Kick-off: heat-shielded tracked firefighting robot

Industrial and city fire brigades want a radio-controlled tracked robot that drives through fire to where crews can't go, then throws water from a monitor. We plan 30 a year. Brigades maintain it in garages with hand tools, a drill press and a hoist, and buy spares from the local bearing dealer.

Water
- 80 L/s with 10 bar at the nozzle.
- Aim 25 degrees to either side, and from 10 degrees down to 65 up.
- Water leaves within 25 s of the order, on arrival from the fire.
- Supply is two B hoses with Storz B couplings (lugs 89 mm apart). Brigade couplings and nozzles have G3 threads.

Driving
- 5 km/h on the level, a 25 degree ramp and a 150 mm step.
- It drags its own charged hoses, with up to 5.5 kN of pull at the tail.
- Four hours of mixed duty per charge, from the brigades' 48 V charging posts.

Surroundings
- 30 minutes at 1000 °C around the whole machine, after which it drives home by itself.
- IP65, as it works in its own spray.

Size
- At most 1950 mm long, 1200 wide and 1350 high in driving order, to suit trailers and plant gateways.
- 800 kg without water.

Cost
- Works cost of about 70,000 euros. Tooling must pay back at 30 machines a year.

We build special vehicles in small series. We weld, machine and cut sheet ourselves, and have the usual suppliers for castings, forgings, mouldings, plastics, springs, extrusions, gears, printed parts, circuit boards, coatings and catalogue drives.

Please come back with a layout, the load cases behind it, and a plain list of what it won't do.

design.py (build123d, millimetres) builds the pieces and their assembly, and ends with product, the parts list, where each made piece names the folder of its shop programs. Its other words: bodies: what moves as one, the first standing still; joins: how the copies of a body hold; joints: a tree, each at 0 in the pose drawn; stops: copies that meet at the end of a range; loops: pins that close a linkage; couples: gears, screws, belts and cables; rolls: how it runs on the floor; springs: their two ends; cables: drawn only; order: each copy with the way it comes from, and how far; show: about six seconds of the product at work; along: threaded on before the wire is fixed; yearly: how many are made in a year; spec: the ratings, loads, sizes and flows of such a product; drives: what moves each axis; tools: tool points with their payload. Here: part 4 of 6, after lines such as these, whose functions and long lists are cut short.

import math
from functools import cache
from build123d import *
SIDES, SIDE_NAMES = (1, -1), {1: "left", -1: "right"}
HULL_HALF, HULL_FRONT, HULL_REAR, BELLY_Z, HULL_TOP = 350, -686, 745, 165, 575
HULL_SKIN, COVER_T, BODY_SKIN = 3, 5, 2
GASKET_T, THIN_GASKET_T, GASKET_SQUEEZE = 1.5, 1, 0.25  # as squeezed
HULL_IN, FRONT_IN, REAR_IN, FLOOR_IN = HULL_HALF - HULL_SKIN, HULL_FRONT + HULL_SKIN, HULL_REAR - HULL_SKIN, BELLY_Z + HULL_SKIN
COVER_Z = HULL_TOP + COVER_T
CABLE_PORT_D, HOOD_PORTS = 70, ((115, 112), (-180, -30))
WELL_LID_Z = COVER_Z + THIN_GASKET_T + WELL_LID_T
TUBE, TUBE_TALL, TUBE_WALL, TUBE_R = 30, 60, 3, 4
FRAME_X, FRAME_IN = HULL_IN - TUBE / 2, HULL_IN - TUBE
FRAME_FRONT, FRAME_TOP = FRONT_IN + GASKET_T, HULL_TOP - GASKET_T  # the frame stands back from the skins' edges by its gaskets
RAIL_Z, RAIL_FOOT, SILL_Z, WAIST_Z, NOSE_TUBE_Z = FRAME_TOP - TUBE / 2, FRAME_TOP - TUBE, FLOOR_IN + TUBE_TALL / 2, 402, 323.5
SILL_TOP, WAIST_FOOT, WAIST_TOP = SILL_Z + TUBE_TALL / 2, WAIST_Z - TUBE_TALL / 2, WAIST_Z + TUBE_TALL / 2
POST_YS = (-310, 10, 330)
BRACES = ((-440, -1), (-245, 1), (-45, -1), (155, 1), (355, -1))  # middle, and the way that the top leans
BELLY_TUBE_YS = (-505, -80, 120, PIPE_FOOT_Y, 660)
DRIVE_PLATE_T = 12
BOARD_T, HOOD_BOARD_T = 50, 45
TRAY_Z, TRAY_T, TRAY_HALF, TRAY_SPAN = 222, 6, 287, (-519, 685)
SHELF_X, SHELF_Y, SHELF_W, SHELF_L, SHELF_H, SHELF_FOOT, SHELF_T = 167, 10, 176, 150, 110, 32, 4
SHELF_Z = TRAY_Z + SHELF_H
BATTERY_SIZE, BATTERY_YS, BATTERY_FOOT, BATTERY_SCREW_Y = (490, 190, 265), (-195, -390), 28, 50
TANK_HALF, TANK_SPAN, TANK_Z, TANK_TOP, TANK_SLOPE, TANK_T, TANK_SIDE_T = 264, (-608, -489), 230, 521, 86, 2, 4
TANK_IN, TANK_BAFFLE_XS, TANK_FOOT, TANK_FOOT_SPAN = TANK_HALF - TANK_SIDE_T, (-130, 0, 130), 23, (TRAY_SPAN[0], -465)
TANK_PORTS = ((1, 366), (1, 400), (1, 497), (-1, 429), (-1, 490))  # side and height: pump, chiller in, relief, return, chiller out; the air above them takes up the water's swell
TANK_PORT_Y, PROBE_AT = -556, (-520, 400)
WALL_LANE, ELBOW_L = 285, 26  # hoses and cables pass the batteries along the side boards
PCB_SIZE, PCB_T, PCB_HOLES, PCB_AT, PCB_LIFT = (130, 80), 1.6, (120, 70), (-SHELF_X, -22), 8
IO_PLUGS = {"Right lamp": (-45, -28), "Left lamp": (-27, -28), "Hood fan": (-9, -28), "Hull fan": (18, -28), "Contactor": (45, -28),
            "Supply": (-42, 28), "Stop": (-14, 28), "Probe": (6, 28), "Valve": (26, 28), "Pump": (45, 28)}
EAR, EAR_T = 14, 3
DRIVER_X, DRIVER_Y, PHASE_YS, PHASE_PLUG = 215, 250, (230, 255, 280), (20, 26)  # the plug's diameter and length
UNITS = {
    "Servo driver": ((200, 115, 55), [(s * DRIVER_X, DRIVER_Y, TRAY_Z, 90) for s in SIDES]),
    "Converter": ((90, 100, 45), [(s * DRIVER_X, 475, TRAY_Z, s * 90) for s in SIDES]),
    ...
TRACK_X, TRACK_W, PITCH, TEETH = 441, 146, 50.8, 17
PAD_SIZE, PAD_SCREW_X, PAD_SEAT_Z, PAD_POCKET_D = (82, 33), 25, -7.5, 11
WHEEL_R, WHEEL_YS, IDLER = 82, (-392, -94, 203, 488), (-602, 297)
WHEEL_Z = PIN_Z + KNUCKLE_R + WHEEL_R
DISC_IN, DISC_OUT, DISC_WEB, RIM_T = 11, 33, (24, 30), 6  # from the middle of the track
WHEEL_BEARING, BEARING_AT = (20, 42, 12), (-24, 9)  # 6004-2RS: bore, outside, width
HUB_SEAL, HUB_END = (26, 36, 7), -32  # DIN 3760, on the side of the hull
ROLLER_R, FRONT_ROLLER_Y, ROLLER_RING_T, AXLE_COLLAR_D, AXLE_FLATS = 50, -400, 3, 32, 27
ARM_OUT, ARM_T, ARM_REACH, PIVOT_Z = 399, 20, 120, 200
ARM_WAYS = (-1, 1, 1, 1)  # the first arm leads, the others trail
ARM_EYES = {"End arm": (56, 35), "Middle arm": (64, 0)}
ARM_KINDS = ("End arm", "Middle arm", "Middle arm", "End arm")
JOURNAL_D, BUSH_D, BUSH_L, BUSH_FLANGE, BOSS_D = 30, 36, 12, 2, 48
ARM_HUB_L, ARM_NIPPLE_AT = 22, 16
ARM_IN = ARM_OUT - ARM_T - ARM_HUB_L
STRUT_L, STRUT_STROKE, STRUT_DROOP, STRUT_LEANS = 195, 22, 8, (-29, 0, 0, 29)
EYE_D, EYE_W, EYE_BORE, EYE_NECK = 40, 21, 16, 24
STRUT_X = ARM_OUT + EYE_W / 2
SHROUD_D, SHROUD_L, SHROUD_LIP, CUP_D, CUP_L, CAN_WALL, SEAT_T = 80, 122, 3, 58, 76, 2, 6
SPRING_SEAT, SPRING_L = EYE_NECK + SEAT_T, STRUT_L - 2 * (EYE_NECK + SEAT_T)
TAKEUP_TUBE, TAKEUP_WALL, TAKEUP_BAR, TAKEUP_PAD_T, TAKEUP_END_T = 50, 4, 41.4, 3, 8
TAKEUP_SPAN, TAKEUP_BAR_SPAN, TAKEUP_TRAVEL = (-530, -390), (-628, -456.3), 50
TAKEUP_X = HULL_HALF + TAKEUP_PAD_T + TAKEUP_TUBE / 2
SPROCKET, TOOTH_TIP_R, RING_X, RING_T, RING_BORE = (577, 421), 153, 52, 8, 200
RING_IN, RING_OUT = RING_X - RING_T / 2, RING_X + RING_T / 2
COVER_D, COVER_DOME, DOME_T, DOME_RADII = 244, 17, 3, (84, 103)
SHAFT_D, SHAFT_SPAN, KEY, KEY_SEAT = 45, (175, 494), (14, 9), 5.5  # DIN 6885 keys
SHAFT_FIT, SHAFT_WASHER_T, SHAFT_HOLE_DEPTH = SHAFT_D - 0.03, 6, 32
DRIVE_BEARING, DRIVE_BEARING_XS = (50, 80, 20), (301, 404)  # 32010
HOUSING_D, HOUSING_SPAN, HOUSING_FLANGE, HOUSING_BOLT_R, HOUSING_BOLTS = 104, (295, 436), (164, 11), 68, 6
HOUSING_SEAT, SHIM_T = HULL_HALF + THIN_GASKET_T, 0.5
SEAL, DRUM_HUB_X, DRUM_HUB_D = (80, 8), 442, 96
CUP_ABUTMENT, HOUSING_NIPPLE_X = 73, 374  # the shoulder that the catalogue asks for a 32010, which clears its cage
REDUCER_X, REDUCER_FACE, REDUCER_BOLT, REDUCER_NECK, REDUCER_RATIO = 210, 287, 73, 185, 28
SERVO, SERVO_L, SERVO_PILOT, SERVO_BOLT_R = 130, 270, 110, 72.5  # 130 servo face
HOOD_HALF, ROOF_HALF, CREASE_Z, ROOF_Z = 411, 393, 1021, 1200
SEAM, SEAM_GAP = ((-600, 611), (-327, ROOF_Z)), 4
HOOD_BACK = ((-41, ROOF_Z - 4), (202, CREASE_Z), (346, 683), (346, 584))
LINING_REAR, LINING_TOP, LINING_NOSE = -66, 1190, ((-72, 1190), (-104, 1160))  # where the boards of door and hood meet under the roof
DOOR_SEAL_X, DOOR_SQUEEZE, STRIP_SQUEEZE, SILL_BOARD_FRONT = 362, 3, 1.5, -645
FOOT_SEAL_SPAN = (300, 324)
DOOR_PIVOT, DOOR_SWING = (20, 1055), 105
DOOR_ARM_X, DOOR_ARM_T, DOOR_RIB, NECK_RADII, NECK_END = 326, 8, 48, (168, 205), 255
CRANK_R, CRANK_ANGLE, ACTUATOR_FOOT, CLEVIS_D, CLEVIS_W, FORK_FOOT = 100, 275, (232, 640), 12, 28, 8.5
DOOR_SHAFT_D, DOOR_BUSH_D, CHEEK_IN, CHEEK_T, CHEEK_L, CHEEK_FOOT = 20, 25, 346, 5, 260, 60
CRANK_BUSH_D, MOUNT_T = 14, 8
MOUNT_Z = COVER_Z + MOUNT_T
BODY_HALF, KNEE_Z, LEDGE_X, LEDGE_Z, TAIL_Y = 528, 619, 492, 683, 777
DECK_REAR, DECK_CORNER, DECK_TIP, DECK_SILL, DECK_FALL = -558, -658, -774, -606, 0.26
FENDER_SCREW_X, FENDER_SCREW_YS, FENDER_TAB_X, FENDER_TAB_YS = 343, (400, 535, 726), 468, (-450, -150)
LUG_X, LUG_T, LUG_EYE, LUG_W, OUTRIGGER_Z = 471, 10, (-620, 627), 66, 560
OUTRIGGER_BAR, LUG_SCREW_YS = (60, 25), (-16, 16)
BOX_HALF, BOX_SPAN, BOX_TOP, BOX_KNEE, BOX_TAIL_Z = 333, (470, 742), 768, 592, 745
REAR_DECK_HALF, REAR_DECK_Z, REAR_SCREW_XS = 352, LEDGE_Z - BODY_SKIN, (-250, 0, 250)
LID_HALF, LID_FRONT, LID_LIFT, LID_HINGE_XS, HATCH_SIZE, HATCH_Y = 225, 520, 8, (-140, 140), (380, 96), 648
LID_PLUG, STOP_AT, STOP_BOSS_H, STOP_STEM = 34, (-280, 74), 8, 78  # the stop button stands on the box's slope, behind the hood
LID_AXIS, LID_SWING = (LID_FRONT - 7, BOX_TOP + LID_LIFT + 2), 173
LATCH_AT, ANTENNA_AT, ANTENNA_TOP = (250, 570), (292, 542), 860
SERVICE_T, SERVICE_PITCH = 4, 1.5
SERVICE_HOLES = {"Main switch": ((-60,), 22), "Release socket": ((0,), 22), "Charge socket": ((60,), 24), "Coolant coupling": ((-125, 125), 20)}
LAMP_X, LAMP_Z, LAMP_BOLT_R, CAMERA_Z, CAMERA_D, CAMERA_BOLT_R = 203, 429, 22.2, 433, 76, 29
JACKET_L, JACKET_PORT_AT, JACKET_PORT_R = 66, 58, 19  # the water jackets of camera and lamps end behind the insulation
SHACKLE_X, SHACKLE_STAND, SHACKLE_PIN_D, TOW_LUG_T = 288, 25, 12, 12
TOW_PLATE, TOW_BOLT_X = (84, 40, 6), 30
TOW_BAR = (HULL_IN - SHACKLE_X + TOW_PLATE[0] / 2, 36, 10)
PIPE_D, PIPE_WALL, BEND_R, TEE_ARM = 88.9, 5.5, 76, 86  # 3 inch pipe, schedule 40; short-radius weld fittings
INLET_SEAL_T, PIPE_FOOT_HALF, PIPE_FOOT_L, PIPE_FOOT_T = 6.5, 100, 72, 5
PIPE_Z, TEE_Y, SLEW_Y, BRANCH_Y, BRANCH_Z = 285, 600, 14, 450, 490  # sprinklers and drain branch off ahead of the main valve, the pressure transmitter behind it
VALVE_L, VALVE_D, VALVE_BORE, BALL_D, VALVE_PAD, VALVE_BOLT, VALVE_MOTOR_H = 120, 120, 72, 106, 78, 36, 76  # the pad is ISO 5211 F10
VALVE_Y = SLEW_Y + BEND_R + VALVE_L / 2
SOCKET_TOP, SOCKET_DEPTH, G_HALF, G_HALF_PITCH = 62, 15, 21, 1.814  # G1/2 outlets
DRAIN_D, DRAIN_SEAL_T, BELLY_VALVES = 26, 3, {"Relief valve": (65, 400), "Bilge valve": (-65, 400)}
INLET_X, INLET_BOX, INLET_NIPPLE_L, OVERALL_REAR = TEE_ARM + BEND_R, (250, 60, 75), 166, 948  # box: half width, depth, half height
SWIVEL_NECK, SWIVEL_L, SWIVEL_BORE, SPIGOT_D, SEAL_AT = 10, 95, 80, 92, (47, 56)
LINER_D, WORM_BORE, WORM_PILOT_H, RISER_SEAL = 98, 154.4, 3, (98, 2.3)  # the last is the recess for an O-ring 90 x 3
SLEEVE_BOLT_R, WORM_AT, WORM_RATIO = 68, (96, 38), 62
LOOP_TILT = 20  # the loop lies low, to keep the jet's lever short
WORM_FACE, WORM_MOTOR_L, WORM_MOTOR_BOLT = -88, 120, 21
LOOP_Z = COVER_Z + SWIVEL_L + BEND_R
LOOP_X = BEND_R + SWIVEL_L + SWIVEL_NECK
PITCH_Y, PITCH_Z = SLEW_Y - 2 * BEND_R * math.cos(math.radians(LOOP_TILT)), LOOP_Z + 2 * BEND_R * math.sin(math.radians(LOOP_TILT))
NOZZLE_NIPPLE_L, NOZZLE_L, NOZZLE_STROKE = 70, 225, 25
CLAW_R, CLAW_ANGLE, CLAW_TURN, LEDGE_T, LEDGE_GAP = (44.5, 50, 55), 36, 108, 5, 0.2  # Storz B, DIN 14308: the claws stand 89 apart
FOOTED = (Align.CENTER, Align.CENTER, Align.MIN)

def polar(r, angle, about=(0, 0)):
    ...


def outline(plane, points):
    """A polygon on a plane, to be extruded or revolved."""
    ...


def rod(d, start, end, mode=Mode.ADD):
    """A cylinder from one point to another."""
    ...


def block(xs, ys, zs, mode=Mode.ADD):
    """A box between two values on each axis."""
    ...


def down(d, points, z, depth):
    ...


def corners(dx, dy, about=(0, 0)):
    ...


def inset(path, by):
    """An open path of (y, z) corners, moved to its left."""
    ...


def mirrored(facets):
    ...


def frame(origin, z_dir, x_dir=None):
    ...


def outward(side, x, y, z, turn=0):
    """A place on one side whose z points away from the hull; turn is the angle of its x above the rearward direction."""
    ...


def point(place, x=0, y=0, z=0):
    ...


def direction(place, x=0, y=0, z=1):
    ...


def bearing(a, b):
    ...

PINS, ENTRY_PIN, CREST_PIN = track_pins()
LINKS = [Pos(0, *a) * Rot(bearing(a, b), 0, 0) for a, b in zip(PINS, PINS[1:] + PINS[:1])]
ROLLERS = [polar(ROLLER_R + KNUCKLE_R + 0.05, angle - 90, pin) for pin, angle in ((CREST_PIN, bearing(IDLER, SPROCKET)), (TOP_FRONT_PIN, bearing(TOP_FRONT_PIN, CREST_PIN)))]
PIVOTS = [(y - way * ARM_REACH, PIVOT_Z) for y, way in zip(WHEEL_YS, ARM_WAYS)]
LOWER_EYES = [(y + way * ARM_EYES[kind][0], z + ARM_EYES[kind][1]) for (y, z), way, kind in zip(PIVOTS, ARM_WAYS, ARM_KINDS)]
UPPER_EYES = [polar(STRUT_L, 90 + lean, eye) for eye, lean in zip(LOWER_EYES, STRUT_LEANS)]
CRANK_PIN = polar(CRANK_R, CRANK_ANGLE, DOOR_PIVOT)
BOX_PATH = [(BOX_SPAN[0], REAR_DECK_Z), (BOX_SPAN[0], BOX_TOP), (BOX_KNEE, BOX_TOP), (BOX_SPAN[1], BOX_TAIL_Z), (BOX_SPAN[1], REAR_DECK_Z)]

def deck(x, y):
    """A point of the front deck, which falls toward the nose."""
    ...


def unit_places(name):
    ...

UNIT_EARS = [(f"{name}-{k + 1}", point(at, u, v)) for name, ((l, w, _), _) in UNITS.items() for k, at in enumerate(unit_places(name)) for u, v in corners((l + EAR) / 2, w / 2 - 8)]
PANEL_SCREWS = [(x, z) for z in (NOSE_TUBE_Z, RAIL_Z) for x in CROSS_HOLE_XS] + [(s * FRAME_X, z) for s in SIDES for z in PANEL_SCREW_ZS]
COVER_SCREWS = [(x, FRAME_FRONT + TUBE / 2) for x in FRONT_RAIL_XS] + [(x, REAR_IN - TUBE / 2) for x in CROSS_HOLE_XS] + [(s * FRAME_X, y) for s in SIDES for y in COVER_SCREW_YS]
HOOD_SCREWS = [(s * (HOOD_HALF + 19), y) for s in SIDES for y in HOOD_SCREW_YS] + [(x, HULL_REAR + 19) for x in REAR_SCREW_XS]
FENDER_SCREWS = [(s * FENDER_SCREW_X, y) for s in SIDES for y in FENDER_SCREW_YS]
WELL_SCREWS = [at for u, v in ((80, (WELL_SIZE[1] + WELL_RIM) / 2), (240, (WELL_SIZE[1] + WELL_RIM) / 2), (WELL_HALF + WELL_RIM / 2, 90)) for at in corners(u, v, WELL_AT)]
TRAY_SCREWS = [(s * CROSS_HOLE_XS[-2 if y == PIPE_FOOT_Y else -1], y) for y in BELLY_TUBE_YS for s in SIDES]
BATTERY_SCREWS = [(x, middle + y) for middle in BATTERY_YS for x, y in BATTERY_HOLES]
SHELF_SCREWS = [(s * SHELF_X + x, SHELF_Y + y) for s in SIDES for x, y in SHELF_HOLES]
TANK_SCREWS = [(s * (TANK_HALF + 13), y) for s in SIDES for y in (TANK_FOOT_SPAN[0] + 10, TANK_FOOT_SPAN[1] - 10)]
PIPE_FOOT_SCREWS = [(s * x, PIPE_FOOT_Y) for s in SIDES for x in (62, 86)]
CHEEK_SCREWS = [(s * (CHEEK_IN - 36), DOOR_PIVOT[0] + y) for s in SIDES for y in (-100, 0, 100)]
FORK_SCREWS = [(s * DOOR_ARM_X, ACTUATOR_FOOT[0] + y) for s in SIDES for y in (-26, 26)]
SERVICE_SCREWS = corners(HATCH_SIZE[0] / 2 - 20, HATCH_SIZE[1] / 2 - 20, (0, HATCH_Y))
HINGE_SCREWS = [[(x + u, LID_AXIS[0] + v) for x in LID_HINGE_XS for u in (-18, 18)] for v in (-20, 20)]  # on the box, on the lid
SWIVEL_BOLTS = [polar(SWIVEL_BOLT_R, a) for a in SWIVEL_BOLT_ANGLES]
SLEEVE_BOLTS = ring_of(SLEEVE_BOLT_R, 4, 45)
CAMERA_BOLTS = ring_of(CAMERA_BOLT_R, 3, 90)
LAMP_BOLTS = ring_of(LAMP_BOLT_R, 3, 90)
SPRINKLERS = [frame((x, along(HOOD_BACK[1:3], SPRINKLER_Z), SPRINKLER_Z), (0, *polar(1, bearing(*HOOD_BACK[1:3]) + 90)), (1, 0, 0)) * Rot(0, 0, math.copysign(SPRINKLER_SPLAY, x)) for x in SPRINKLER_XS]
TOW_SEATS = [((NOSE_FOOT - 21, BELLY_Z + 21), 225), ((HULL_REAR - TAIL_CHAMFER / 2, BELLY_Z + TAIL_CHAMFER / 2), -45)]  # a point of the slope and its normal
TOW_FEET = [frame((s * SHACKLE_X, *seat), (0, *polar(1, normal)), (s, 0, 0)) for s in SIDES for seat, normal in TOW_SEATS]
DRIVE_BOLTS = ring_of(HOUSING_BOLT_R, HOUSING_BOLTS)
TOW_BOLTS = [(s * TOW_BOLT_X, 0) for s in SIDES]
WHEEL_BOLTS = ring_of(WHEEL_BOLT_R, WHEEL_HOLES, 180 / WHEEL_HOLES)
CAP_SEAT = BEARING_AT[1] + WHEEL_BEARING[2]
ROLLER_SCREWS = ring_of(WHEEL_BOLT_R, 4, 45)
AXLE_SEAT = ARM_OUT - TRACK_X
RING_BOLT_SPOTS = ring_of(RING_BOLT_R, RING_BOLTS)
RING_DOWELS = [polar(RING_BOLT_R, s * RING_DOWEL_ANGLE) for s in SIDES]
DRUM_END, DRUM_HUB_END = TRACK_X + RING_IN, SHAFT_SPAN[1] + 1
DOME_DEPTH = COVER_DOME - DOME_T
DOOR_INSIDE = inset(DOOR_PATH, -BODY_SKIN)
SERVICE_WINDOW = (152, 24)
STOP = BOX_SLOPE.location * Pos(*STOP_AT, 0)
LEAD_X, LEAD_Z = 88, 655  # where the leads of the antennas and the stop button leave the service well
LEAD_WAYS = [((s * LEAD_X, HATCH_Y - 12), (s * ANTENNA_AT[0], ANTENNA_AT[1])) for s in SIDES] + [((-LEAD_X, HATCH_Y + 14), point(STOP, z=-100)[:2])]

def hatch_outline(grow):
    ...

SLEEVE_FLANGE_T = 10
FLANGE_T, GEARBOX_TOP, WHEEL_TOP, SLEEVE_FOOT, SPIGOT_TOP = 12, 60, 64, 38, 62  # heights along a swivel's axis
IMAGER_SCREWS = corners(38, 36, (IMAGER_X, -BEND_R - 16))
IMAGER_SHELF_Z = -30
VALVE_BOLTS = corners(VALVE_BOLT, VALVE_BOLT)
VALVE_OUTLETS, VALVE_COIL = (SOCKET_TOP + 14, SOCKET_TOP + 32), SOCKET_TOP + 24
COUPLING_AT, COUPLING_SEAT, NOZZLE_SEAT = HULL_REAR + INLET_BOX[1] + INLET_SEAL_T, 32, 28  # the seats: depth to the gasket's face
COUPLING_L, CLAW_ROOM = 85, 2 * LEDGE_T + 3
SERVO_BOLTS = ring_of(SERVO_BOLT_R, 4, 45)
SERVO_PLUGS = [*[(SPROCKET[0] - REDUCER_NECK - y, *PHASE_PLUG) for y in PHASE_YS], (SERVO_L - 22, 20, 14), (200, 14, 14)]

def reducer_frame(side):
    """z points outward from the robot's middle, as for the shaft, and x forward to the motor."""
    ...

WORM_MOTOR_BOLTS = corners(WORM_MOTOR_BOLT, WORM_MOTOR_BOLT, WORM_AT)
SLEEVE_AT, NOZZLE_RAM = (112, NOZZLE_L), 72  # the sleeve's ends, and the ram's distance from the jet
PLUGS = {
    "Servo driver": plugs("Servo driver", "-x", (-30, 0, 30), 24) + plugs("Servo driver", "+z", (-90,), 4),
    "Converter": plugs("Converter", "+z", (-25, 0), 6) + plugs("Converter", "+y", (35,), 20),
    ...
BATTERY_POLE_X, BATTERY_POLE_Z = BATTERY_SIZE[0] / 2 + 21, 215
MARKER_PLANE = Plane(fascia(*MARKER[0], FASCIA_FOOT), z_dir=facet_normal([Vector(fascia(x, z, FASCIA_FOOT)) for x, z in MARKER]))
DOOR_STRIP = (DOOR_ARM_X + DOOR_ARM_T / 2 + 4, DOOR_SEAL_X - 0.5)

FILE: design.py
@cache
def make_roof_seal():
    """Lies on the nose of the hood's back board, under the lap of the door's roof."""
    front, rear, top = LINING_NOSE[0][0], HOOD_BACK[0][0] - 5, DOOR_INSIDE[2][1] + STRIP_SQUEEZE
    with BuildPart() as p:
        extrude(outline(Plane.YZ, [(front, LINING_TOP), (rear, LINING_TOP), (rear + 3, top - 3), (rear + 3, top), (front + 10, top)]), ROOF_HALF - 3, both=True)
    return p.part


@cache
def make_sill_board():
    """Shuts the gap between the hull's cover and the deck."""
    under_deck = [(y, deck(0, y)[2] - BODY_SKIN - 0.2) for y in (DECK_SILL, SILL_BOARD_FRONT)]
    rear = SEAM[0][0] - 0.5
    with BuildPart() as p:
        extrude(outline(Plane.YZ, [(SILL_BOARD_FRONT, COVER_Z), (rear, COVER_Z), (rear, under_deck[0][1]), *under_deck]), HOOD_HALF, both=True)
    return p.part


FOOT_SEAL_TOP = HOOD_BACK[-1][1] + STRIP_SQUEEZE


@cache
def make_foot_seal():
    """Lies on the cover, under the hood's back board."""
    half = HOOD_HALF - BODY_SKIN - HOOD_BOARD_T - 1
    with BuildPart() as p:
        block((-half, half), FOOT_SEAL_SPAN, (COVER_Z, FOOT_SEAL_TOP))
    return p.part


def service_well(grow=0):
    """The shaft from the rear transit up to the service panel."""
    with BuildSketch() as sketch:
        with Locations((0, HATCH_Y)):
            Rectangle(*(2 * (v + grow) for v in SERVICE_WINDOW))
    return sketch.sketch


@cache
def make_deck_seal():
    """Lies on the cover, round the rear transit and under the deck board."""
    with BuildPart() as p:
        for grow, mode in ((28, Mode.ADD), (4, Mode.SUBTRACT)):
            extrude(service_well(grow).moved(Pos(0, 0, COVER_Z)), FOOT_SEAL_TOP - COVER_Z, mode=mode)
    return p.part

@cache
def make_deck_board():
    """Fills the rear deck round the service well; the leads of the antennas and the stop button lie in its channels."""
    top = REAR_DECK_Z - BODY_SKIN
    with BuildPart() as p:
        block((-BOX_HALF, BOX_HALF), (BOX_SPAN[0] + 22, HULL_REAR - 5), (HOOD_BACK[-1][1], top))
        extrude(service_well(2).moved(Pos(0, 0, top)), top - COVER_Z, dir=(0, 0, -1), mode=Mode.SUBTRACT)
        with BuildSketch(Plane.XY.offset(top)):
            for start, end in LEAD_WAYS:
                SlotCenterPoint(tuple((a + b) / 2 for a, b in zip(start, end)), end, 18)
        extrude(amount=LEAD_Z - 6 - top, mode=Mode.SUBTRACT)
        down(14, SERVICE_SCREWS, top, 8)
    return p.part


@cache
def make_box_board():
    """Fills the service box, and leaves at least 40 of wall round the well; the holes under the antennas are stuffed with blanket."""
    inside = inset(BOX_PATH, -BODY_SKIN)
    with BuildPart() as p:
        with BuildSketch(Plane.YZ) as section:
            Polygon(*inside, align=None)
            chamfer(section.vertices().sort_by(Axis.Y)[2:], 3)
        extrude(amount=BOX_HALF - BODY_SKIN - 1, both=True)
        with Locations((0, HATCH_Y, REAR_DECK_Z)):
            Box(*(v + 2 for v in HATCH_SIZE), BOX_TOP - REAR_DECK_Z, align=FOOTED, mode=Mode.SUBTRACT)
        for d, spots, depth in ((26, [end for _, end in LEAD_WAYS[:2]], BOX_TOP - REAR_DECK_Z), (14, [*HINGE_SCREWS[0], LATCH_AT], 12)):
            down(d, spots, BOX_TOP, depth)
        rod(22, point(STOP), point(STOP, z=-100), Mode.SUBTRACT)
    return p.part


@cache
def make_lid_board():
    """Its rim lies on the box, and its plug fills the hatch."""
    with BuildPart() as p:
        extrude(hatch_outline(12), LID_LIFT - BODY_SKIN)
        extrude(hatch_outline(-1), -LID_PLUG, taper=8)
    return p.part


# ======================================================================== Where every copy stands
HERE, FLIP, HALF_TURN = Location(), Rot(180, 0, 0), Rot(0, 0, 180)
UP, DOWN, FORE, AFT, LEFT, RIGHT = (0, 0, 1), (0, 0, -1), (0, -1, 0), (0, 1, 0), (1, 0, 0), (-1, 0, 0)


def both(x, y=0, z=0):
    return [Pos(s * x, y, z) for s in SIDES]


def on_level(points, z, place=HERE):
    """Screws, heads up, whose heads bear at the height z."""
    return [place * Pos(x, y, z) for x, y in points]


def on_each(places, *offsets):
    return [at * offset for at in places for offset in offsets]


STATIONS = [(s, k) for s in SIDES for k in range(len(WHEEL_YS))]
IDLER_X = TAKEUP_X + TAKEUP_BAR / 2 - AXLE_SEAT
WHEELS = [outward(s, TRACK_X, WHEEL_YS[k], WHEEL_Z) for s, k in STATIONS] + [outward(s, IDLER_X, *IDLER) for s in SIDES]
RETURN_ROLLERS = [outward(s, TRACK_X, *at) for s in SIDES for at in ROLLERS]
AXLES = WHEELS + RETURN_ROLLERS
ARM_PIVOTS = [outward(s, 0, *PIVOTS[k]) for s, k in STATIONS]
ARM_HUBS = [outward(s, ARM_IN, *PIVOTS[k], bearing(PIVOTS[k], (WHEEL_YS[k], WHEEL_Z))) for s, k in STATIONS]
STRUTS = [Pos(s * STRUT_X, *LOWER_EYES[k]) * Rot(STRUT_LEANS[k], 0, 0) for s, k in STATIONS]
CUPS, SHROUDS = on_each(STRUTS, Pos(0, 0, EYE_NECK)), on_each(STRUTS, Pos(0, 0, STRUT_L - EYE_NECK) * FLIP)
EYE_PINS = [outward(s, ARM_OUT, *eyes[k]) for s, k in STATIONS for eyes in (LOWER_EYES, UPPER_EYES)]
TAKEUPS = both(TAKEUP_X, 0, IDLER[1])
JACKS = [frame((s * TAKEUP_X, TAKEUP_SPAN[1], IDLER[1]), AFT, (1, 0, 0)) for s in SIDES]
TRACKS = both(TRACK_X)
SHOES = [track * link * Pos(0, PITCH / 2, 0) for track in TRACKS for link in LINKS]
HOUSINGS = [outward(s, 0, *SPROCKET, 90 - 90 * s) for s in SIDES]
SHAFTS = [outward(s, 0, *SPROCKET, bearing(SPROCKET, ENTRY_PIN)) for s in SIDES]
SHAFT_ENDS = on_each(SHAFTS, Pos(0, 0, SHAFT_SPAN[0] - 1) * FLIP, Pos(0, 0, DRUM_HUB_END))
PINIONS = [frame((s * REDUCER_X, *SPROCKET), FORE, UP) for s in SIDES]
SERVOS = on_each(PINIONS, Pos(0, 0, REDUCER_NECK))
STATORS = [at * Rot(0, 0, -90 * s) for at, s in zip(SERVOS, SIDES)]  # their plugs face the middle of the hull
TOW_EYES = [(s * SHACKLE_X, *polar(SHACKLE_STAND, normal, seat)) for s in SIDES for seat, normal in TOW_SEATS]
SWIVELS = [Pos(0, SLEW_Y, COVER_Z), frame((BEND_R + SWIVEL_L, PITCH_Y, PITCH_Z), (-1, 0, 0), DOWN)]
LOOP_WAY = (0, *polar(1, 180 - LOOP_TILT))
LOOP_APEX = (LOOP_X + BEND_R, (SLEW_Y + PITCH_Y) / 2, (LOOP_Z + PITCH_Z) / 2)
BARREL = frame((0, PITCH_Y - BEND_R, PITCH_Z), FORE, DOWN)
NOZZLE = BARREL * Pos(0, 0, NOZZLE_NIPPLE_L + GASKET_T - NOZZLE_SEAT)
PITCH_MIDDLE = Pos(0, PITCH_Y, PITCH_Z)
IMAGER = PITCH_MIDDLE * Pos(*[sum(v) / 4 for v in zip(*IMAGER_SCREWS)], IMAGER_SHELF_Z + COVER_T)
ACTUATORS = [frame((s * DOOR_ARM_X, *ACTUATOR_FOOT), (0, *polar(1, bearing(ACTUATOR_FOOT, CRANK_PIN))), (1, 0, 0)) for s in SIDES]
CLEVISES = [outward(s, DOOR_ARM_X - CLEVIS_W / 2, *at, -90) for s in SIDES for at in (ACTUATOR_FOOT, CRANK_PIN)]
CAMERA = frame((0, HULL_FRONT, CAMERA_Z), FORE, (1, 0, 0))
LAMPS = [frame((s * LAMP_X, HULL_FRONT, LAMP_Z), FORE, (1, 0, 0)) for s in SIDES]
JACKETS = on_each([LAMPS[0], CAMERA, LAMPS[1]], Pos(0, 0, -HULL_SKIN - GASKET_T))
INLETS = [frame((s * INLET_X, COUPLING_AT, PIPE_Z), AFT, (1, 0, 0)) for s in SIDES]
TANK_ELBOWS = [outward(s, TANK_HALF, TANK_PORT_Y, z, 180 * (k == 3)) for k, (s, z) in enumerate(TANK_PORTS)]
VALVE = Pos(0, VALVE_Y, PIPE_Z)
GAUGE, BRANCH, DRAIN = Pos(0, SLEW_Y, BRANCH_Z), *[Pos(0, BRANCH_Y, PIPE_Z) * Rot(turn, 0, 0) for turn in (90, -90)]
PCB = Pos(*PCB_AT, SHELF_Z + PCB_LIFT)
PCB_POSTS = corners(PCB_HOLES[0] / 2, PCB_HOLES[1] / 2, PCB_AT)
ANTENNAS = both(*ANTENNA_AT, BOX_TOP)
PROBE = frame((-TANK_HALF, *PROBE_AT), UP, FORE)

PLACES = {
    "Hull side": both(HULL_HALF - HULL_SKIN / 2), "Top rail": both(FRAME_X, 0, RAIL_Z), "Sill": both(FRAME_X, 0, SILL_Z), "Waist rail": both(FRAME_X, 0, WAIST_Z),
    "Front post": both(FRAME_X, FRAME_FRONT + TUBE / 2), "Rear post": both(FRAME_X, REAR_IN - TUBE / 2), "Upper post": [Pos(s * FRAME_X, y, 0) for s in SIDES for y in POST_YS],
    "Brace": [Pos(s * FRAME_X, y, (SILL_TOP + WAIST_FOOT) / 2) * Rot(0, 0, 90 - 90 * lean) * Rot(-45, 0, 0) for s in SIDES for y, lean in BRACES],
    "Cross tube": [Pos(0, y, FLOOR_IN + TUBE / 2) for y in BELLY_TUBE_YS] + [Pos(0, FRAME_FRONT + TUBE / 2, NOSE_TUBE_Z) * Rot(90, 0, 0), Pos(0, REAR_IN - TUBE / 2, RAIL_Z)],
    "Front rail": [Pos(0, FRAME_FRONT + TUBE / 2, RAIL_Z)],
    "Drive plate": [outward(1, x, *SPROCKET) for x in (HULL_IN - DRIVE_PLATE_T, -HULL_IN)],
    "Pivot stub": on_each(ARM_PIVOTS, Pos(0, 0, HULL_HALF)), "Strut boss": [outward(s, HULL_HALF, *UPPER_EYES[k]) for s, k in STATIONS],
    "Roller boss": [outward(s, HULL_HALF, *at) for s in SIDES for at in ROLLERS], "Outrigger": [outward(s, HULL_HALF, LUG_EYE[0], OUTRIGGER_Z) for s in SIDES],
    "Takeup pad": [Pos(x, 0, IDLER[1]) for x in (HULL_HALF, -HULL_HALF - TAKEUP_PAD_T)], "Takeup sleeve": TAKEUPS, "Takeup end": JACKS,
    "Belly": [HERE], "Inlet box": [HERE], "Tow lug": [outward(1, s * SHACKLE_X, *seat, normal) for s in SIDES for seat, normal in TOW_SEATS],
    "Tow plate": TOW_FEET, "Tow bar": on_each(TOW_FEET, Pos(0, 0, -HULL_SKIN - TOW_BAR[2])), "Tow bolt": [at for foot in TOW_FEET for at in on_level(TOW_BOLTS, TOW_PLATE[2], foot)],
    "Shackle": [Pos(*at) for at in TOW_EYES], "Shackle pin": [Pos(*at) for at in TOW_EYES],
    **{name: [HERE] for name in ("Floor board", "Nose board", "Front board", "Rear board", "Left side board", "Right side board", "Top board", "Tray", "Front panel", "Hull cover", "Well lid", "Well board", "Pipe foot")},
    "Rivet nut": on_level(TRAY_SCREWS, FLOOR_IN + TUBE) + [frame((x, FRAME_FRONT, z), FORE) for x, z in PANEL_SCREWS] + on_level(COVER_SCREWS, FRAME_TOP),
    "Cover gasket": [Pos(0, 0, FRAME_TOP)], "Panel gasket": [frame((0, FRAME_FRONT, 0), FORE, (1, 0, 0))], "Well gasket": [Pos(0, 0, COVER_Z)], "Well screw": on_level(WELL_SCREWS, WELL_LID_Z),
    "Tray spacer": on_level(TRAY_SCREWS, FLOOR_IN + TUBE + GASKET_T), "Tray screw": on_level(TRAY_SCREWS, TRAY_Z),
    "Panel screw": [frame((x, HULL_FRONT, z), FORE) for x, z in PANEL_SCREWS],
    "Camera bezel": [CAMERA], "Camera window": [CAMERA * Pos(0, 0, 1)], "Front camera": JACKETS[1:2], "Camera gasket": JACKETS[1:2], "Camera screw": on_level(CAMERA_BOLTS, 7, CAMERA),
    "Lamp bezel": LAMPS, "Lamp": JACKETS[::2], "Lamp gasket": JACKETS[::2], "Lamp screw": [at for lamp in LAMPS for at in on_level(LAMP_BOLTS, 7, lamp)],
    "Cover screw": on_level(COVER_SCREWS, COVER_Z), "Left transit": [HERE], "Right transit": [HERE], "Rear transit": [HERE],
    # track drive
    "Bearing housing": HOUSINGS, "Housing screw": [at for h in HOUSINGS for at in on_level(DRIVE_BOLTS, HOUSING_SEAT + HOUSING_FLANGE[1], h)],
    "Housing gasket": on_each(HOUSINGS, Pos(0, 0, HULL_HALF)), "Bearing shim": on_each(HOUSINGS, Pos(0, 0, DRIVE_BEARING_XS[0] - SHIM_T)),
    "Shaft seal": on_each(HOUSINGS, Pos(0, 0, HOUSING_SPAN[1] - SEAL[1])),
    "Grease nipple": on_each(ARM_HUBS, frame((BOSS_D / 2, 0, ARM_NIPPLE_AT), LEFT, UP)) + on_each(HOUSINGS, frame((0, -HOUSING_D / 2, HOUSING_NIPPLE_X), FORE, UP)),
    **{name: on_each(HOUSINGS, *[Pos(0, 0, x) for x in DRIVE_BEARING_XS]) for name in ("Drive bearing cone", "Drive bearing cup")},
    "Drive shaft": SHAFTS, "Reducer key": SHAFTS, "Drum key": on_each(SHAFTS, HERE, HALF_TURN), "Thermal break": HOUSINGS,
    "Reducer post": [at for h in HOUSINGS for at in on_level(corners(REDUCER_BOLT, REDUCER_BOLT), 0, h)],
    "Reducer screw": [at * FLIP for h in HOUSINGS for at in on_level(corners(REDUCER_BOLT, REDUCER_BOLT), REDUCER_X + SERVO / 2, h)],
    "Reducer housing": [reducer_frame(s) for s in SIDES], "Reducer output": SHAFTS, "Reducer input": PINIONS,
    "Servo stator": STATORS, "Servo rotor": SERVOS, "Servo screw": [at for m in SERVOS for at in on_level(SERVO_BOLTS, 14, m)],
    "Drum hub": SHAFTS, "Drum disc": on_each(SHAFTS, Pos(0, 0, DRUM_END - RING_T)), "Drum barrel": on_each(SHAFTS, Pos(0, 0, TRACK_X)), "Drum flange": on_each(SHAFTS, Pos(0, 0, TRACK_X - RING_IN)),
    "Sprocket ring": on_each(SHAFTS, Pos(0, 0, TRACK_X - RING_OUT), Pos(0, 0, DRUM_END)), "Sprocket cover": on_each(SHAFTS, Pos(0, 0, TRACK_X + RING_OUT + DOME_DEPTH) * FLIP),
    "Ring screw": [at * FLIP for h in SHAFTS for at in on_level(RING_BOLT_SPOTS, TRACK_X - RING_OUT, h)],
    "Ring dowel": [at for h in SHAFTS for x in (TRACK_X - RING_OUT, DRUM_END - RING_T) for at in on_level(RING_DOWELS, x, h)],
    "Sprocket screw": [at for h in SHAFTS for at in on_level(RING_BOLT_SPOTS, TRACK_X + RING_OUT + DOME_T, h)],
    "Shaft washer": SHAFT_ENDS, "Shaft bolt": on_each(SHAFT_ENDS, Pos(0, 0, SHAFT_WASHER_T)),
    # running gear
    **{kind: [frame((s * (ARM_OUT - ARM_T / 2), *PIVOTS[k]), (ARM_WAYS[k], 0, 0), (0, ARM_WAYS[k], 0)) for s, k in STATIONS if ARM_KINDS[k] == kind] for kind in ARM_EYES},
    "Arm hub": ARM_HUBS, "Arm bush": on_each(ARM_PIVOTS, Pos(0, 0, ARM_IN), Pos(0, 0, ARM_OUT) * FLIP),
    "Pivot cap": on_each(ARM_PIVOTS, Pos(0, 0, ARM_OUT + BUSH_FLANGE + 0.3)), "Pivot screw": on_each(ARM_PIVOTS, Pos(0, 0, ARM_OUT + BUSH_FLANGE + 5.3)),
    "Strut eye": on_each(STRUTS, HERE, Pos(0, 0, STRUT_L) * FLIP), "Strut cup": CUPS, "Cup floor": CUPS, "Strut shroud": SHROUDS, "Shroud floor": SHROUDS,
    "Damper body": STRUTS, "Damper rod": STRUTS, "Shroud liner": on_each(SHROUDS, Pos(0, 0, SEAT_T)), "Strut spring": on_each(STRUTS, Pos(0, 0, SPRING_SEAT)),
    "Strut ball": EYE_PINS, "Eye screw": on_each(EYE_PINS[::2], Pos(0, 0, EYE_W)), "Upper eye screw": on_each(EYE_PINS[1::2], Pos(0, 0, EYE_W)),
    "Takeup bar": TAKEUPS, "Jack bolt": on_each(JACKS, Pos(0, 0, TAKEUP_END_T + 10)), "Jack nut": on_each(JACKS, Pos(0, 0, -8), Pos(0, 0, -16)), "Jack lock nut": on_each(JACKS, Pos(0, 0, TAKEUP_END_T)),
    "Axle": AXLES, "Bearing spacer": AXLES, "Hub cap": AXLES, "Axle nut": on_each(AXLES, Pos(0, 0, CAP_SEAT)), "Hub seal": on_each(AXLES, Pos(0, 0, HUB_END)),
    **{name: on_each(AXLES, *[Pos(0, 0, z) for z in BEARING_AT]) for name in ("Wheel bearing inner", "Wheel bearing outer")},
    "Wheel hub": WHEELS, "Outer disc": WHEELS, "Inner disc": on_each(WHEELS, FLIP), "Wheel screw": [at for w in WHEELS for at in on_level(WHEEL_BOLTS, DISC_WEB[1], w)],
    "Return roller": RETURN_ROLLERS, "Roller ring": RETURN_ROLLERS, "Roller screw": [at for r in RETURN_ROLLERS for at in on_level(ROLLER_SCREWS, DISC_WEB[0] + ROLLER_RING_T, r)],
    "Track chain": TRACKS, "Track cleat": SHOES, "Track pad": SHOES, "Pad screw": on_each(SHOES, *[Pos(s * PAD_SCREW_X, 0, PAD_SEAT_Z) * FLIP for s in SIDES]),
    # waterway and monitor
    "Tee": [Pos(0, TEE_Y, PIPE_Z)], "Main pipe": [frame((0, 0, PIPE_Z), AFT, LEFT)], "Riser": [Pos(0, SLEW_Y, 0)], "Riser flange": [Pos(0, SLEW_Y, HULL_TOP)], "Riser seal": [Pos(0, SLEW_Y, HULL_TOP - RISER_SEAL[1] / 2)],
    **{name: [VALVE] for name in ("Valve body", "Valve ball", "Valve motor case", "Valve motor output")}, "Valve screw": on_level(VALVE_BOLTS, VALVE_PAD + 6, VALVE),
    "Elbow": [frame((s * TEE_ARM, TEE_Y, PIPE_Z), (s, 0, 0), AFT) for s in SIDES] + [frame((0, SLEW_Y + BEND_R, PIPE_Z), FORE, UP), SWIVELS[0] * Pos(0, 0, SWIVEL_L),
              frame((LOOP_X, SLEW_Y, LOOP_Z), (1, 0, 0), LOOP_WAY), frame(LOOP_APEX, LOOP_WAY, (-1, 0, 0)), frame((BEND_R, PITCH_Y, PITCH_Z), (-1, 0, 0), FORE)],
    "Inlet nipple": [frame((s * INLET_X, TEE_Y + BEND_R, PIPE_Z), AFT) for s in SIDES], "Hose coupling": INLETS,
    "Coupling seal": on_each(INLETS, Pos(0, 0, COUPLING_L - 3)), "Inlet cap": on_each(INLETS, Pos(0, 0, COUPLING_L) * Rot(0, 0, CLAW_ANGLE + CLAW_TURN) * FLIP),
    "Pipe foot screw": on_level(PIPE_FOOT_SCREWS, TRAY_Z + PIPE_FOOT_T), "Branch socket": [GAUGE, BRANCH, DRAIN], "Sprinkler valve": [BRANCH],
    "Pressure transmitter": [GAUGE], "Drain valve": [DRAIN], "Drain seal": [Pos(0, BRANCH_Y, BELLY_Z - DRAIN_SEAL_T)],
    "Sprinkler": SPRINKLERS, "Sprinkler nut": on_each(SPRINKLERS, Pos(0, 0, -BODY_SKIN - 8)),
    "Pipe gasket": [*on_each(INLETS, Pos(0, 0, COUPLING_SEAT - GASKET_T)), SWIVELS[0] * Pos(0, 0, -SWIVEL_NECK - GASKET_T), BARREL * Pos(0, 0, NOZZLE_NIPPLE_L)],
    "Inlet seal": on_each(INLETS, Pos(0, 0, -INLET_SEAL_T)),
    **{name: SWIVELS for name in ("Swivel spigot", "Swivel sleeve", "Swivel liner", "Worm housing", "Worm wheel", "Worm", "Worm motor case", "Worm motor rotor")},
    "Worm motor screw": on_each(SWIVELS, *[frame((WORM_FACE - 5, y, z), (-1, 0, 0)) for y, z in WORM_MOTOR_BOLTS]),
    "Swivel seal": on_each(SWIVELS, *[Pos(0, 0, z) for z in SEAL_AT]), "Sleeve screw": [at for w in SWIVELS for at in on_level(SLEEVE_BOLTS, WHEEL_TOP + SLEEVE_FLANGE_T, w)],
    "Slew screw": on_level(SWIVEL_BOLTS, GEARBOX_TOP, SWIVELS[0]), "Pitch screw": on_level(SWIVEL_BOLTS, GEARBOX_TOP, SWIVELS[1]), "Pitch nut": on_level(SWIVEL_BOLTS, -6.8, SWIVELS[1]),
    "Loop pipe": [frame((BEND_R, SLEW_Y, LOOP_Z), (1, 0, 0))], "Nozzle nipple": [BARREL], "Nozzle body": [NOZZLE], "Nozzle sleeve": [NOZZLE],
    "Imager bracket": [PITCH_MIDDLE], "Imager": [IMAGER], "Imager screw": on_level(IMAGER_SCREWS, IMAGER_SHELF_Z + COVER_T + EAR_T, PITCH_MIDDLE),
    # cooling and electrics
    **{name: [HERE] for name in ("Tank side", "Right tank side", "Tank trough", "Tank top")}, "Tank baffle": [Pos(x, 0, 0) for x in TANK_BAFFLE_XS],
    "Tank elbow": TANK_ELBOWS, "Tank screw": on_level(TANK_SCREWS, TRAY_Z + TANK_SIDE_T),
    **{name: on_level([at], BELLY_Z) for name, at in BELLY_VALVES.items()}, "Belly nut": on_level(BELLY_VALVES.values(), FLOOR_IN),
    "Battery": [Pos(0, y, TRAY_Z) * turn for y, turn in zip(BATTERY_YS, (HERE, HALF_TURN))], "Battery screw": on_level(BATTERY_SCREWS, TRAY_Z + 5),
    "Pump shelf": [Pos(SHELF_X, SHELF_Y, TRAY_Z)], "Radio shelf": [Pos(-SHELF_X, SHELF_Y, TRAY_Z)], "Shelf screw": on_level(SHELF_SCREWS, TRAY_Z + SHELF_T),
    **{name: unit_places(name) for name in UNITS}, "Unit screw": [Pos(x, y, z + EAR_T) for _, (x, y, z) in UNIT_EARS], "Tank probe": [PROBE],
    "IO board": [PCB], "Standoff": on_level(PCB_POSTS, SHELF_Z), "Board screw": on_level(PCB_POSTS, SHELF_Z + PCB_LIFT + PCB_T),
    # door and hood
    **{name: [HERE] for name in ("Door skin", "Left door return", "Right door return", "Door board", "Left hood side", "Right hood side", "Hood back", "Hood back board", "Left hood board", "Right hood board",
                                 "Rear deck", "Service box", "Service panel", "Service lid", "Lid board", "Front deck", "Left fascia", "Right fascia",
                                 "Left fender", "Right fender", "Left shoulder", "Right shoulder", "Left shoulder front", "Right shoulder front",
                                 "Left door seal", "Right door seal", "Sill seal", "Roof seal", "Foot seal", "Deck seal", "Sill board", "Deck board", "Box board")},
    "Door arm": both(DOOR_ARM_X), "Door strip": both(sum(DOOR_STRIP) / 2), "Door bush": [outward(s, DOOR_ARM_X + DOOR_ARM_T / 2, *DOOR_PIVOT) * FLIP for s in SIDES],
    "Door shaft": [outward(1, 0, *DOOR_PIVOT)], "Door shaft bolt": [outward(s, CHEEK_IN + CHEEK_T, *DOOR_PIVOT) for s in SIDES],
    "Door cheek": [Pos(0, DOOR_PIVOT[0], 0) * turn for turn in (HERE, HALF_TURN)], "Cheek screw": on_level(CHEEK_SCREWS, MOUNT_Z + CHEEK_T),
    "Actuator fork": both(DOOR_ARM_X, ACTUATOR_FOOT[0], MOUNT_Z), "Fork screw": on_level(FORK_SCREWS, MOUNT_Z + FORK_FOOT),
    "Door mount": [Pos(0, 0, MOUNT_Z - MOUNT_T / 2) * Rot(0, turn, 0) for turn in (0, 180)], "Crank bush": [outward(s, DOOR_ARM_X - DOOR_ARM_T / 2, *CRANK_PIN) for s in SIDES],
    "Actuator case": ACTUATORS, "Actuator rod": ACTUATORS, "Clevis pin": CLEVISES, "Clevis clip": on_each(CLEVISES, Pos(0, 0, CLEVIS_W + 0.32)),
    "Hood screw": on_level(HOOD_SCREWS, COVER_Z + BODY_SKIN), "Service box end": both(BOX_HALF - BODY_SKIN / 2), "Service screw": on_level(SERVICE_SCREWS, REAR_DECK_Z + SERVICE_T),
    **{name: on_level([(x, HATCH_Y) for x in xs], REAR_DECK_Z + SERVICE_T) for name, (xs, _) in SERVICE_HOLES.items()},
    **{name: [Pos(x, *LID_AXIS) for x in LID_HINGE_XS] for name in ("Box hinge leaf", "Lid hinge leaf")},
    "Hinge screw": on_level(HINGE_SCREWS[0], BOX_TOP + 2) + on_level(HINGE_SCREWS[1], BOX_TOP + LID_LIFT + 2),
    "Weld nut M4": [at * FLIP for spots, z in ((SERVICE_SCREWS, REAR_DECK_Z), *zip(HINGE_SCREWS, (BOX_TOP, BOX_TOP + LID_LIFT))) for at in on_level(spots, z - BODY_SKIN)],
    "Weld nut M5": [at * FLIP * Rot(0, 0, 30) for spots, z in ((FENDER_SCREWS, REAR_DECK_Z), ([LATCH_AT], BOX_TOP)) for at in on_level(spots, z - BODY_SKIN)],
    "Stop boss": [STOP], "Stop button": [STOP * Pos(0, 0, STOP_BOSS_H)],
    "Latch post": [Pos(*LATCH_AT, BOX_TOP)], "Latch lever": [Pos(*LATCH_AT, BOX_TOP)], "Antenna": ANTENNAS, "Antenna nut": on_each(ANTENNAS, Pos(0, 0, -BODY_SKIN - 6)),
    "Left marker": [MARKER_PLANE.location], "Right marker": [Plane(mirrored([[MARKER_PLANE.origin]])[0][0], -Vector(mirrored([[MARKER_PLANE.x_dir]])[0][0]), mirrored([[MARKER_PLANE.z_dir]])[0][0]).location],
    "Lifting lug": both(LUG_X), "Lug screw": [outward(s, LUG_X + LUG_T / 2, LUG_EYE[0] + y, OUTRIGGER_Z) for s in SIDES for y in LUG_SCREW_YS],
    "Fender tab": [Pos(0, y, 0) * turn for turn in (HERE, HALF_TURN) for y in FENDER_TAB_YS],
    "Tab screw": [Pos(s * FENDER_TAB_X, y, HULL_TOP) * FLIP for s in SIDES for y in FENDER_TAB_YS], "Fender screw": on_level(FENDER_SCREWS, LEDGE_Z),
}


# ======================================================================== Electrics and hoses
# Rails
#   48 V: two 24 V batteries in series (150 Ah, 450 A for 10 s, each with its 200 A slow fuse under the well's lid) - 50 mm2 - power unit.
#     The batteries' cables also carry the cores of their management boards, which the power unit passes on to the controller by CAN.
#     Each branch has an electronic fuse that the controller resets: each servo driver 100 A (200 A for 3 s) on 25 mm2, each converter 16 A on 2.5 mm2, charging 40 A on 6 mm2.
#   Behind precharge and contactor: both servo drivers (80 A, 200 A for 3 s), and the left converter (24 V, limited to 25 A) - 4 mm2 - motor driver (20 A).
#   Ahead of the contactor: the right converter (24 V, limited to 25 A) - 4 mm2 - controller (10 A; feeds radio, cameras, sensors and IO board, each through its own limiter).
#   The main switch wakes the power unit. The charging socket is dead until the charger answers; it then feeds the converters too, so the door opens with flat batteries or a blown fuse.
# Drives, each with its driver and cable
#   Track servos, 75 A rated and 190 A peak: own servo driver; a 25 mm2 core for each phase, one cable for encoder and brake; CAN and safe torque off from the controller.
#     24 V from outside at the release socket lifts both brakes through their second feed, for towing.
#   Slew, pitch and main valve (4 A each), nozzle actuator (1 A), door actuators (2 x 4 A): motor driver; one cable each with the motor's and the sensor's cores. All lock themselves.
#     The absolute encoders of slew and pitch count the axis's whole range without power, so nothing is homed.
# Outputs of the IO board (24 V, 5 A): contactor coil, coolant pump, two fans, sprinkler valve, two lamps. Its inputs: stop button and tank probe.
#   Contactor (JST VH) and probe (JST PH) have plugs that fit no other output (JST XH); the CAN pair passes a TVS array behind its plug.
# Main valve: it opens only with the door fully open, and the door shuts only once the pressure transmitter reads nothing. From pressure, pitch and the inclinometer,
#   the controller throttles it so that the jet asks two thirds at most of what the weight holds. The sprinklers are fed ahead of it.
# Stop: one break contact feeds the contactor coil, so every drive loses its supply, the brakes fall in, and the main valve's capacitor shuts it; the other tells the controller.
#   Cooling and sprinklers run on. The button stands in the open on the service box; in a fire the handset's stop, or a lost link, does the same.
# The lines to the service panel are 300 longer than drawn: they wait in the hull while the hood slides on, and are then drawn up through the rear port
POWER, RETURN, SIGNAL, HOSE = "#e0781c rubber", "black rubber", "#77797c rubber", "#2f62a8 rubber"
LOW_LANE, MID_LANE, HIGH_LANE, FRONT_LANE, FLOOR_LANE = TRAY_Z + 9, 338, 510, -82, COVER_Z + 18
to = dict


def plug(name, index, copy=0, body="hull"):
    at, way = PLUGS[name][index]
    return end_at(unit_places(name)[copy], at, way, body)


def end_at(place, at, way, body="hull"):
    """Where a cable leaves a piece, and in which direction."""
    return body, point(place, *at), direction(place, *way)


def io_plug(name):
    return end_at(PCB, (*IO_PLUGS[name], PCB_T), UP)


def under_panel(name, index=0):
    return end_at(PLACES[name][index], (0, 0, -30), DOWN)

def cable(d, finish, start, lead, *moves):
    """From start straight on by lead, through the corners that the moves give, to the last item; the corners are rounded to 3.5 diameters where there is room."""
    (body, at, way), (end_body, end, end_way) = start, moves[-1]
    stops = [(body, Vector(at)), (body, Vector(at) + Vector(way) * lead)]
    for move in moves[:-1]:
        body, last = stops[-1]
        stops.append((move.get("on", body), Vector(*[move.get(axis, v) for axis, v in zip("xyz", last)])))
    stops.append((end_body, Vector(end)))
    legs = [b - a for (_, a), (_, b) in zip(stops, stops[1:])]
    backs = [0, *[3.5 * d * math.tan(math.radians(a.get_angle(b)) / 2) for a, b in zip(legs, legs[1:])], 0]
    room = [min(1, (leg.length - 0.5) / (a + b + 1e-6)) for leg, a, b in zip(legs, backs, backs[1:])]
    through = [start]
    for k, (body, corner) in enumerate(stops[1:-1], 1):
        for sign, leg in ((-1, legs[k - 1].normalized()), (1, legs[k].normalized())):
            through.append((body, corner + leg * sign * backs[k] * min(room[k - 1:k + 1]), leg))
    through.append((end_body, end, -Vector(end_way)))
    return {"d": d, "finish": finish, "through": [[body, [round(v, 2) for v in at], [round(v, 4) for v in way]] for body, at, way in through]}


def battery_pole(module, side):
    return "hull", (side * BATTERY_POLE_X, BATTERY_YS[module], TRAY_Z + BATTERY_POLE_Z), DOWN


def servo_plug(n, index):
    z, _, stand = SERVO_PLUGS[index]
    return end_at(STATORS[n], (-SERVO / 2 - stand, 0, z), RIGHT)


def phase_plug(side, y):
    return "hull", (side * (DRIVER_X - PHASE_PLUG[0] / 2), y, TRAY_Z + UNITS["Servo driver"][0][2] + PHASE_PLUG[1] - 10), (-side, 0, 0)


def tank_port(index):
    return end_at(TANK_ELBOWS[index], (ELBOW_L, 0, WALL_LANE - TANK_HALF), LEFT)


def jacket_port(index, side):
    return end_at(JACKETS[index], (side * JACKET_PORT_R, 0, -JACKET_PORT_AT), (side, 0, 0))


def jacket_gland(index):
    return end_at(JACKETS[index], (0, JACKET_PORT_R - 1, -JACKET_PORT_AT), AFT)


def worm_motor_plug(n, body):
    return end_at(SWIVELS[n], (WORM_FACE - WORM_MOTOR_L + 8, WORM_AT[0], WORM_AT[1] + 19), UP, body)


def actuator_plug(n):
    return end_at(ACTUATORS[n], (-19 * SIDES[n], 44, 51), (-SIDES[n], 0, 0), f"{SIDE_NAMES[SIDES[n]]} actuator")


def sprinkler_inlet(n):
    return end_at(SPRINKLERS[n], (0, 0, -24), DOWN)


def behind(end, by):
    """The corner that lies straight out from an end."""
    return to(zip("xyz", Vector(end[1]) + Vector(end[2]) * by), on=end[0])


RIGHT_PORT_X, RIGHT_PORT_Y = HOOD_PORTS[1]
LEFT_PORT = [to(x=x, y=y) for x, y in [polar(20, 60 * k, HOOD_PORTS[0]) for k in range(6)]]
JACKET_LANE = point(JACKETS[0], z=-JACKET_PORT_AT)[1]
STOP_LEAD = end_at(STOP, (0, 0, STOP_BOSS_H - STOP_STEM), DOWN)
CABLES = [
    # 48 V and the track drives
    cable(11, POWER, battery_pole(0, 1), BATTERY_POLE_Z - 34, to(y=-91), to(x=SHELF_X - 28), plug("Power unit", 1)),
    cable(11, RETURN, battery_pole(1, 1), BATTERY_POLE_Z - 18, to(y=-91), to(x=SHELF_X - 50), plug("Power unit", 0)),
    cable(11, POWER, battery_pole(0, -1), 60, to(y=BATTERY_YS[1]), battery_pole(1, -1)),
    cable(9, POWER, plug("Power unit", 9), 22, to(x=245, y=118), plug("Servo driver", 0)),
    cable(9, RETURN, plug("Power unit", 8), 22, to(x=215, y=118), plug("Servo driver", 1)),
    cable(9, POWER, plug("Power unit", 5), 36, to(x=60, z=LOW_LANE), to(x=-180), to(x=-245, z=246), plug("Servo driver", 2, 1)),
    cable(9, RETURN, plug("Power unit", 6), 44, to(x=60, z=LOW_LANE), to(x=-150), to(x=-215, z=246), plug("Servo driver", 1, 1)),
    *[cable(9, POWER, phase_plug(side, y), 135, to(z=SPROCKET[1]), servo_plug(n, k)) for n, side in enumerate(SIDES) for k, y in enumerate(PHASE_YS)],
    *[cable(7, SIGNAL, plug("Servo driver", 3, n), 25, to(x=side * 92, y=144), to(z=SPROCKET[1]), servo_plug(n, 3)) for n, side in enumerate(SIDES)],
    *[cable(5, SIGNAL, servo_plug(n, 4), 70, to(x=side * 40, y=250, z=470), to(y=560), to(x=side * 10, y=HATCH_Y), to(z=FLOOR_LANE + 10), to(x=0, z=635), under_panel("Release socket")) for n, side in enumerate(SIDES)],
    cable(6, SIGNAL, plug("Controller", 7), 14, to(x=-188, y=98, z=258), to(x=-185, y=126, z=246), plug("Servo driver", 0, 1)),
    cable(6, SIGNAL, plug("Controller", 9), 42, to(z=342), to(x=185), to(z=246), plug("Servo driver", 2)),
    cable(6, SIGNAL, plug("Power unit", 10), 27, to(x=50 - SHELF_X, z=262), plug("Controller", 5)),
    # 24 V, service panel and radio
    cable(8, POWER, plug("Power unit", 7), 55, to(z=MID_LANE), to(y=390), to(x=DRIVER_X, y=450), plug("Converter", 0)),
    cable(8, POWER, plug("Power unit", 11), 75, to(z=MID_LANE), to(y=345), to(x=-130), to(x=-DRIVER_X, y=475), plug("Converter", 1, 1)),
    cable(8, POWER, plug("Converter", 2, 1), 28, to(y=380, z=LOW_LANE + 4), to(y=170), to(x=-167, y=115, z=248), to(y=80, z=246), plug("Controller", 8)),
    cable(8, POWER, plug("Converter", 1), 45, to(x=145), to(y=170), LEFT_PORT[0], to(z=FLOOR_LANE + 16), to(x=175, y=165), to(x=90, y=190, z=COVER_Z + 20), to(x=-75), to(x=-105, y=222), plug("Motor driver", 6)),
    cable(6, SIGNAL, plug("Power unit", 3), 27, to(z=HIGH_LANE), to(x=238, y=-40), to(y=570), to(x=150, y=612), to(x=-10), to(x=-60, y=HATCH_Y), under_panel("Main switch")),
    cable(9, POWER, plug("Power unit", 4), 30, to(x=256, z=380), to(z=HIGH_LANE + 2), to(y=675), to(x=100), to(x=60, y=HATCH_Y), under_panel("Charge socket")),
    cable(6, SIGNAL, plug("Controller", 6), 45, to(z=415), to(x=-203, y=56), plug("Radio", 0)),
    *[cable(5, RETURN, plug("Radio", 2 - n), HIGH_LANE - 378 + 9 * (1 - n), to(y=580 + 20 * n), to(x=start[0] - side * 30), to(x=start[0], y=start[1]), to(z=LEAD_Z), to(x=end[0], y=end[1]), end_at(ANTENNAS[n], (0, 0, -16), DOWN))
      for n, (side, (start, end)) in enumerate(zip((1, 0), LEAD_WAYS))],
    # cameras, sensors and the IO board
    cable(6, SIGNAL, plug("Controller", 0), 25, to(z=395), to(x=-236, y=-38), to(x=PCB_AT[0] + IO_PLUGS["Supply"][0], y=PCB_AT[1] + IO_PLUGS["Supply"][1]), io_plug("Supply")),
    cable(6, SIGNAL, plug("Controller", 1), 27, to(z=HIGH_LANE + 1), to(x=-WALL_LANE), to(y=JACKET_LANE), to(x=0), jacket_gland(1)),
    cable(5, SIGNAL, end_at(GAUGE, (0, SOCKET_TOP + 56, 0), AFT), 22, to(x=-50, z=470), to(x=-75, y=112, z=430), to(x=-117, z=380), to(z=246), plug("Controller", 10)),
    cable(6, SIGNAL, plug("Controller", 2), 27, to(z=460), to(x=RIGHT_PORT_X - 8, y=RIGHT_PORT_Y - 12, z=500), to(z=WELL_LID_Z + 22), to(x=-130, y=-340), plug("Gas sensor", 0)),
    cable(6, SIGNAL, plug("Controller", 3), 27, to(z=450), to(x=RIGHT_PORT_X, y=RIGHT_PORT_Y + 4, z=500), to(z=COVER_Z + 22), to(x=-250, y=40), to(y=115), to(x=-220, y=140, z=COVER_Z + 20), plug("Motor driver", 5)),
    *[cable(5, SIGNAL, io_plug(f"{SIDE_NAMES[side].capitalize()} lamp"), 177 - 16 * n, to(x=-WALL_LANE), to(y=JACKET_LANE), to(x=side * LAMP_X), jacket_gland(2 * n)) for n, side in enumerate(SIDES)],
    cable(5, SIGNAL, io_plug("Contactor"), 40, to(x=-80, y=-75), to(x=SHELF_X), to(z=277), plug("Power unit", 2)),
    cable(5, SIGNAL, io_plug("Hull fan"), 50, to(x=-90, y=-52, z=420), to(x=-20, z=495), to(x=120), to(x=SHELF_X, y=-30), plug("Fan coil", 1)),
    cable(5, SIGNAL, io_plug("Hood fan"), 120, to(x=RIGHT_PORT_X - 14, y=RIGHT_PORT_Y + 10, z=510), to(z=COVER_Z + 40), to(x=-262, y=40), to(y=150), to(x=-200, y=175, z=745), to(x=-40), to(x=0, y=235), plug("Fan coil", 1, 1)),
    cable(5, SIGNAL, io_plug("Pump"), 90, to(x=-60, y=70), to(x=110), to(x=SHELF_X, y=52), plug("Coolant pump", 1)),
    cable(5, SIGNAL, io_plug("Valve"), 110, to(x=-90, y=70), to(y=BRANCH_Y + 54), to(z=PIPE_Z + VALVE_COIL), end_at(BRANCH, (-17, VALVE_COIL, -54), RIGHT)),
    cable(4, SIGNAL, io_plug("Probe"), 80, to(x=-WALL_LANE + 30, y=-18), to(x=-WALL_LANE, y=-70, z=PROBE_AT[1]), to(y=-460), to(x=-TANK_HALF - 4, y=-485), end_at(PROBE, (-12, -4, 0), RIGHT)),
    cable(6, SIGNAL, io_plug("Stop"), 120, to(x=-190, y=50, z=HIGH_LANE), to(y=684), to(x=-120), to(zip("xy", LEAD_WAYS[2][0])), to(z=LEAD_Z), to(x=-180), behind(STOP_LEAD, 32), STOP_LEAD),
    # monitor and door, with a slack loop at each joint
    cable(7, RETURN, worm_motor_plug(0, "hull"), 30, to(x=-208, y=222), plug("Motor driver", 1)),
    cable(7, RETURN, worm_motor_plug(1, "slew"), 26, to(x=94, y=PITCH_Y - 16, z=PITCH_Z + 153), to(x=110, y=10, z=PITCH_Z + 80), to(x=110, y=90, z=PITCH_Z + 20), to(x=20, y=110, z=770), to(on="hull", x=-90, y=170, z=690), to(x=-172, y=222), plug("Motor driver", 3)),
    cable(6, RETURN, end_at(NOZZLE, (NOZZLE_RAM, 0, 4), DOWN, "pitch"), 22, to(x=-85), to(y=PITCH_Y + 20, z=PITCH_Z - 10), to(on="slew", y=PITCH_Y + 100, z=PITCH_Z - 20), to(y=60, z=720),
          to(on="hull", x=-150, y=130, z=680), to(x=-190, y=222), plug("Motor driver", 2)),
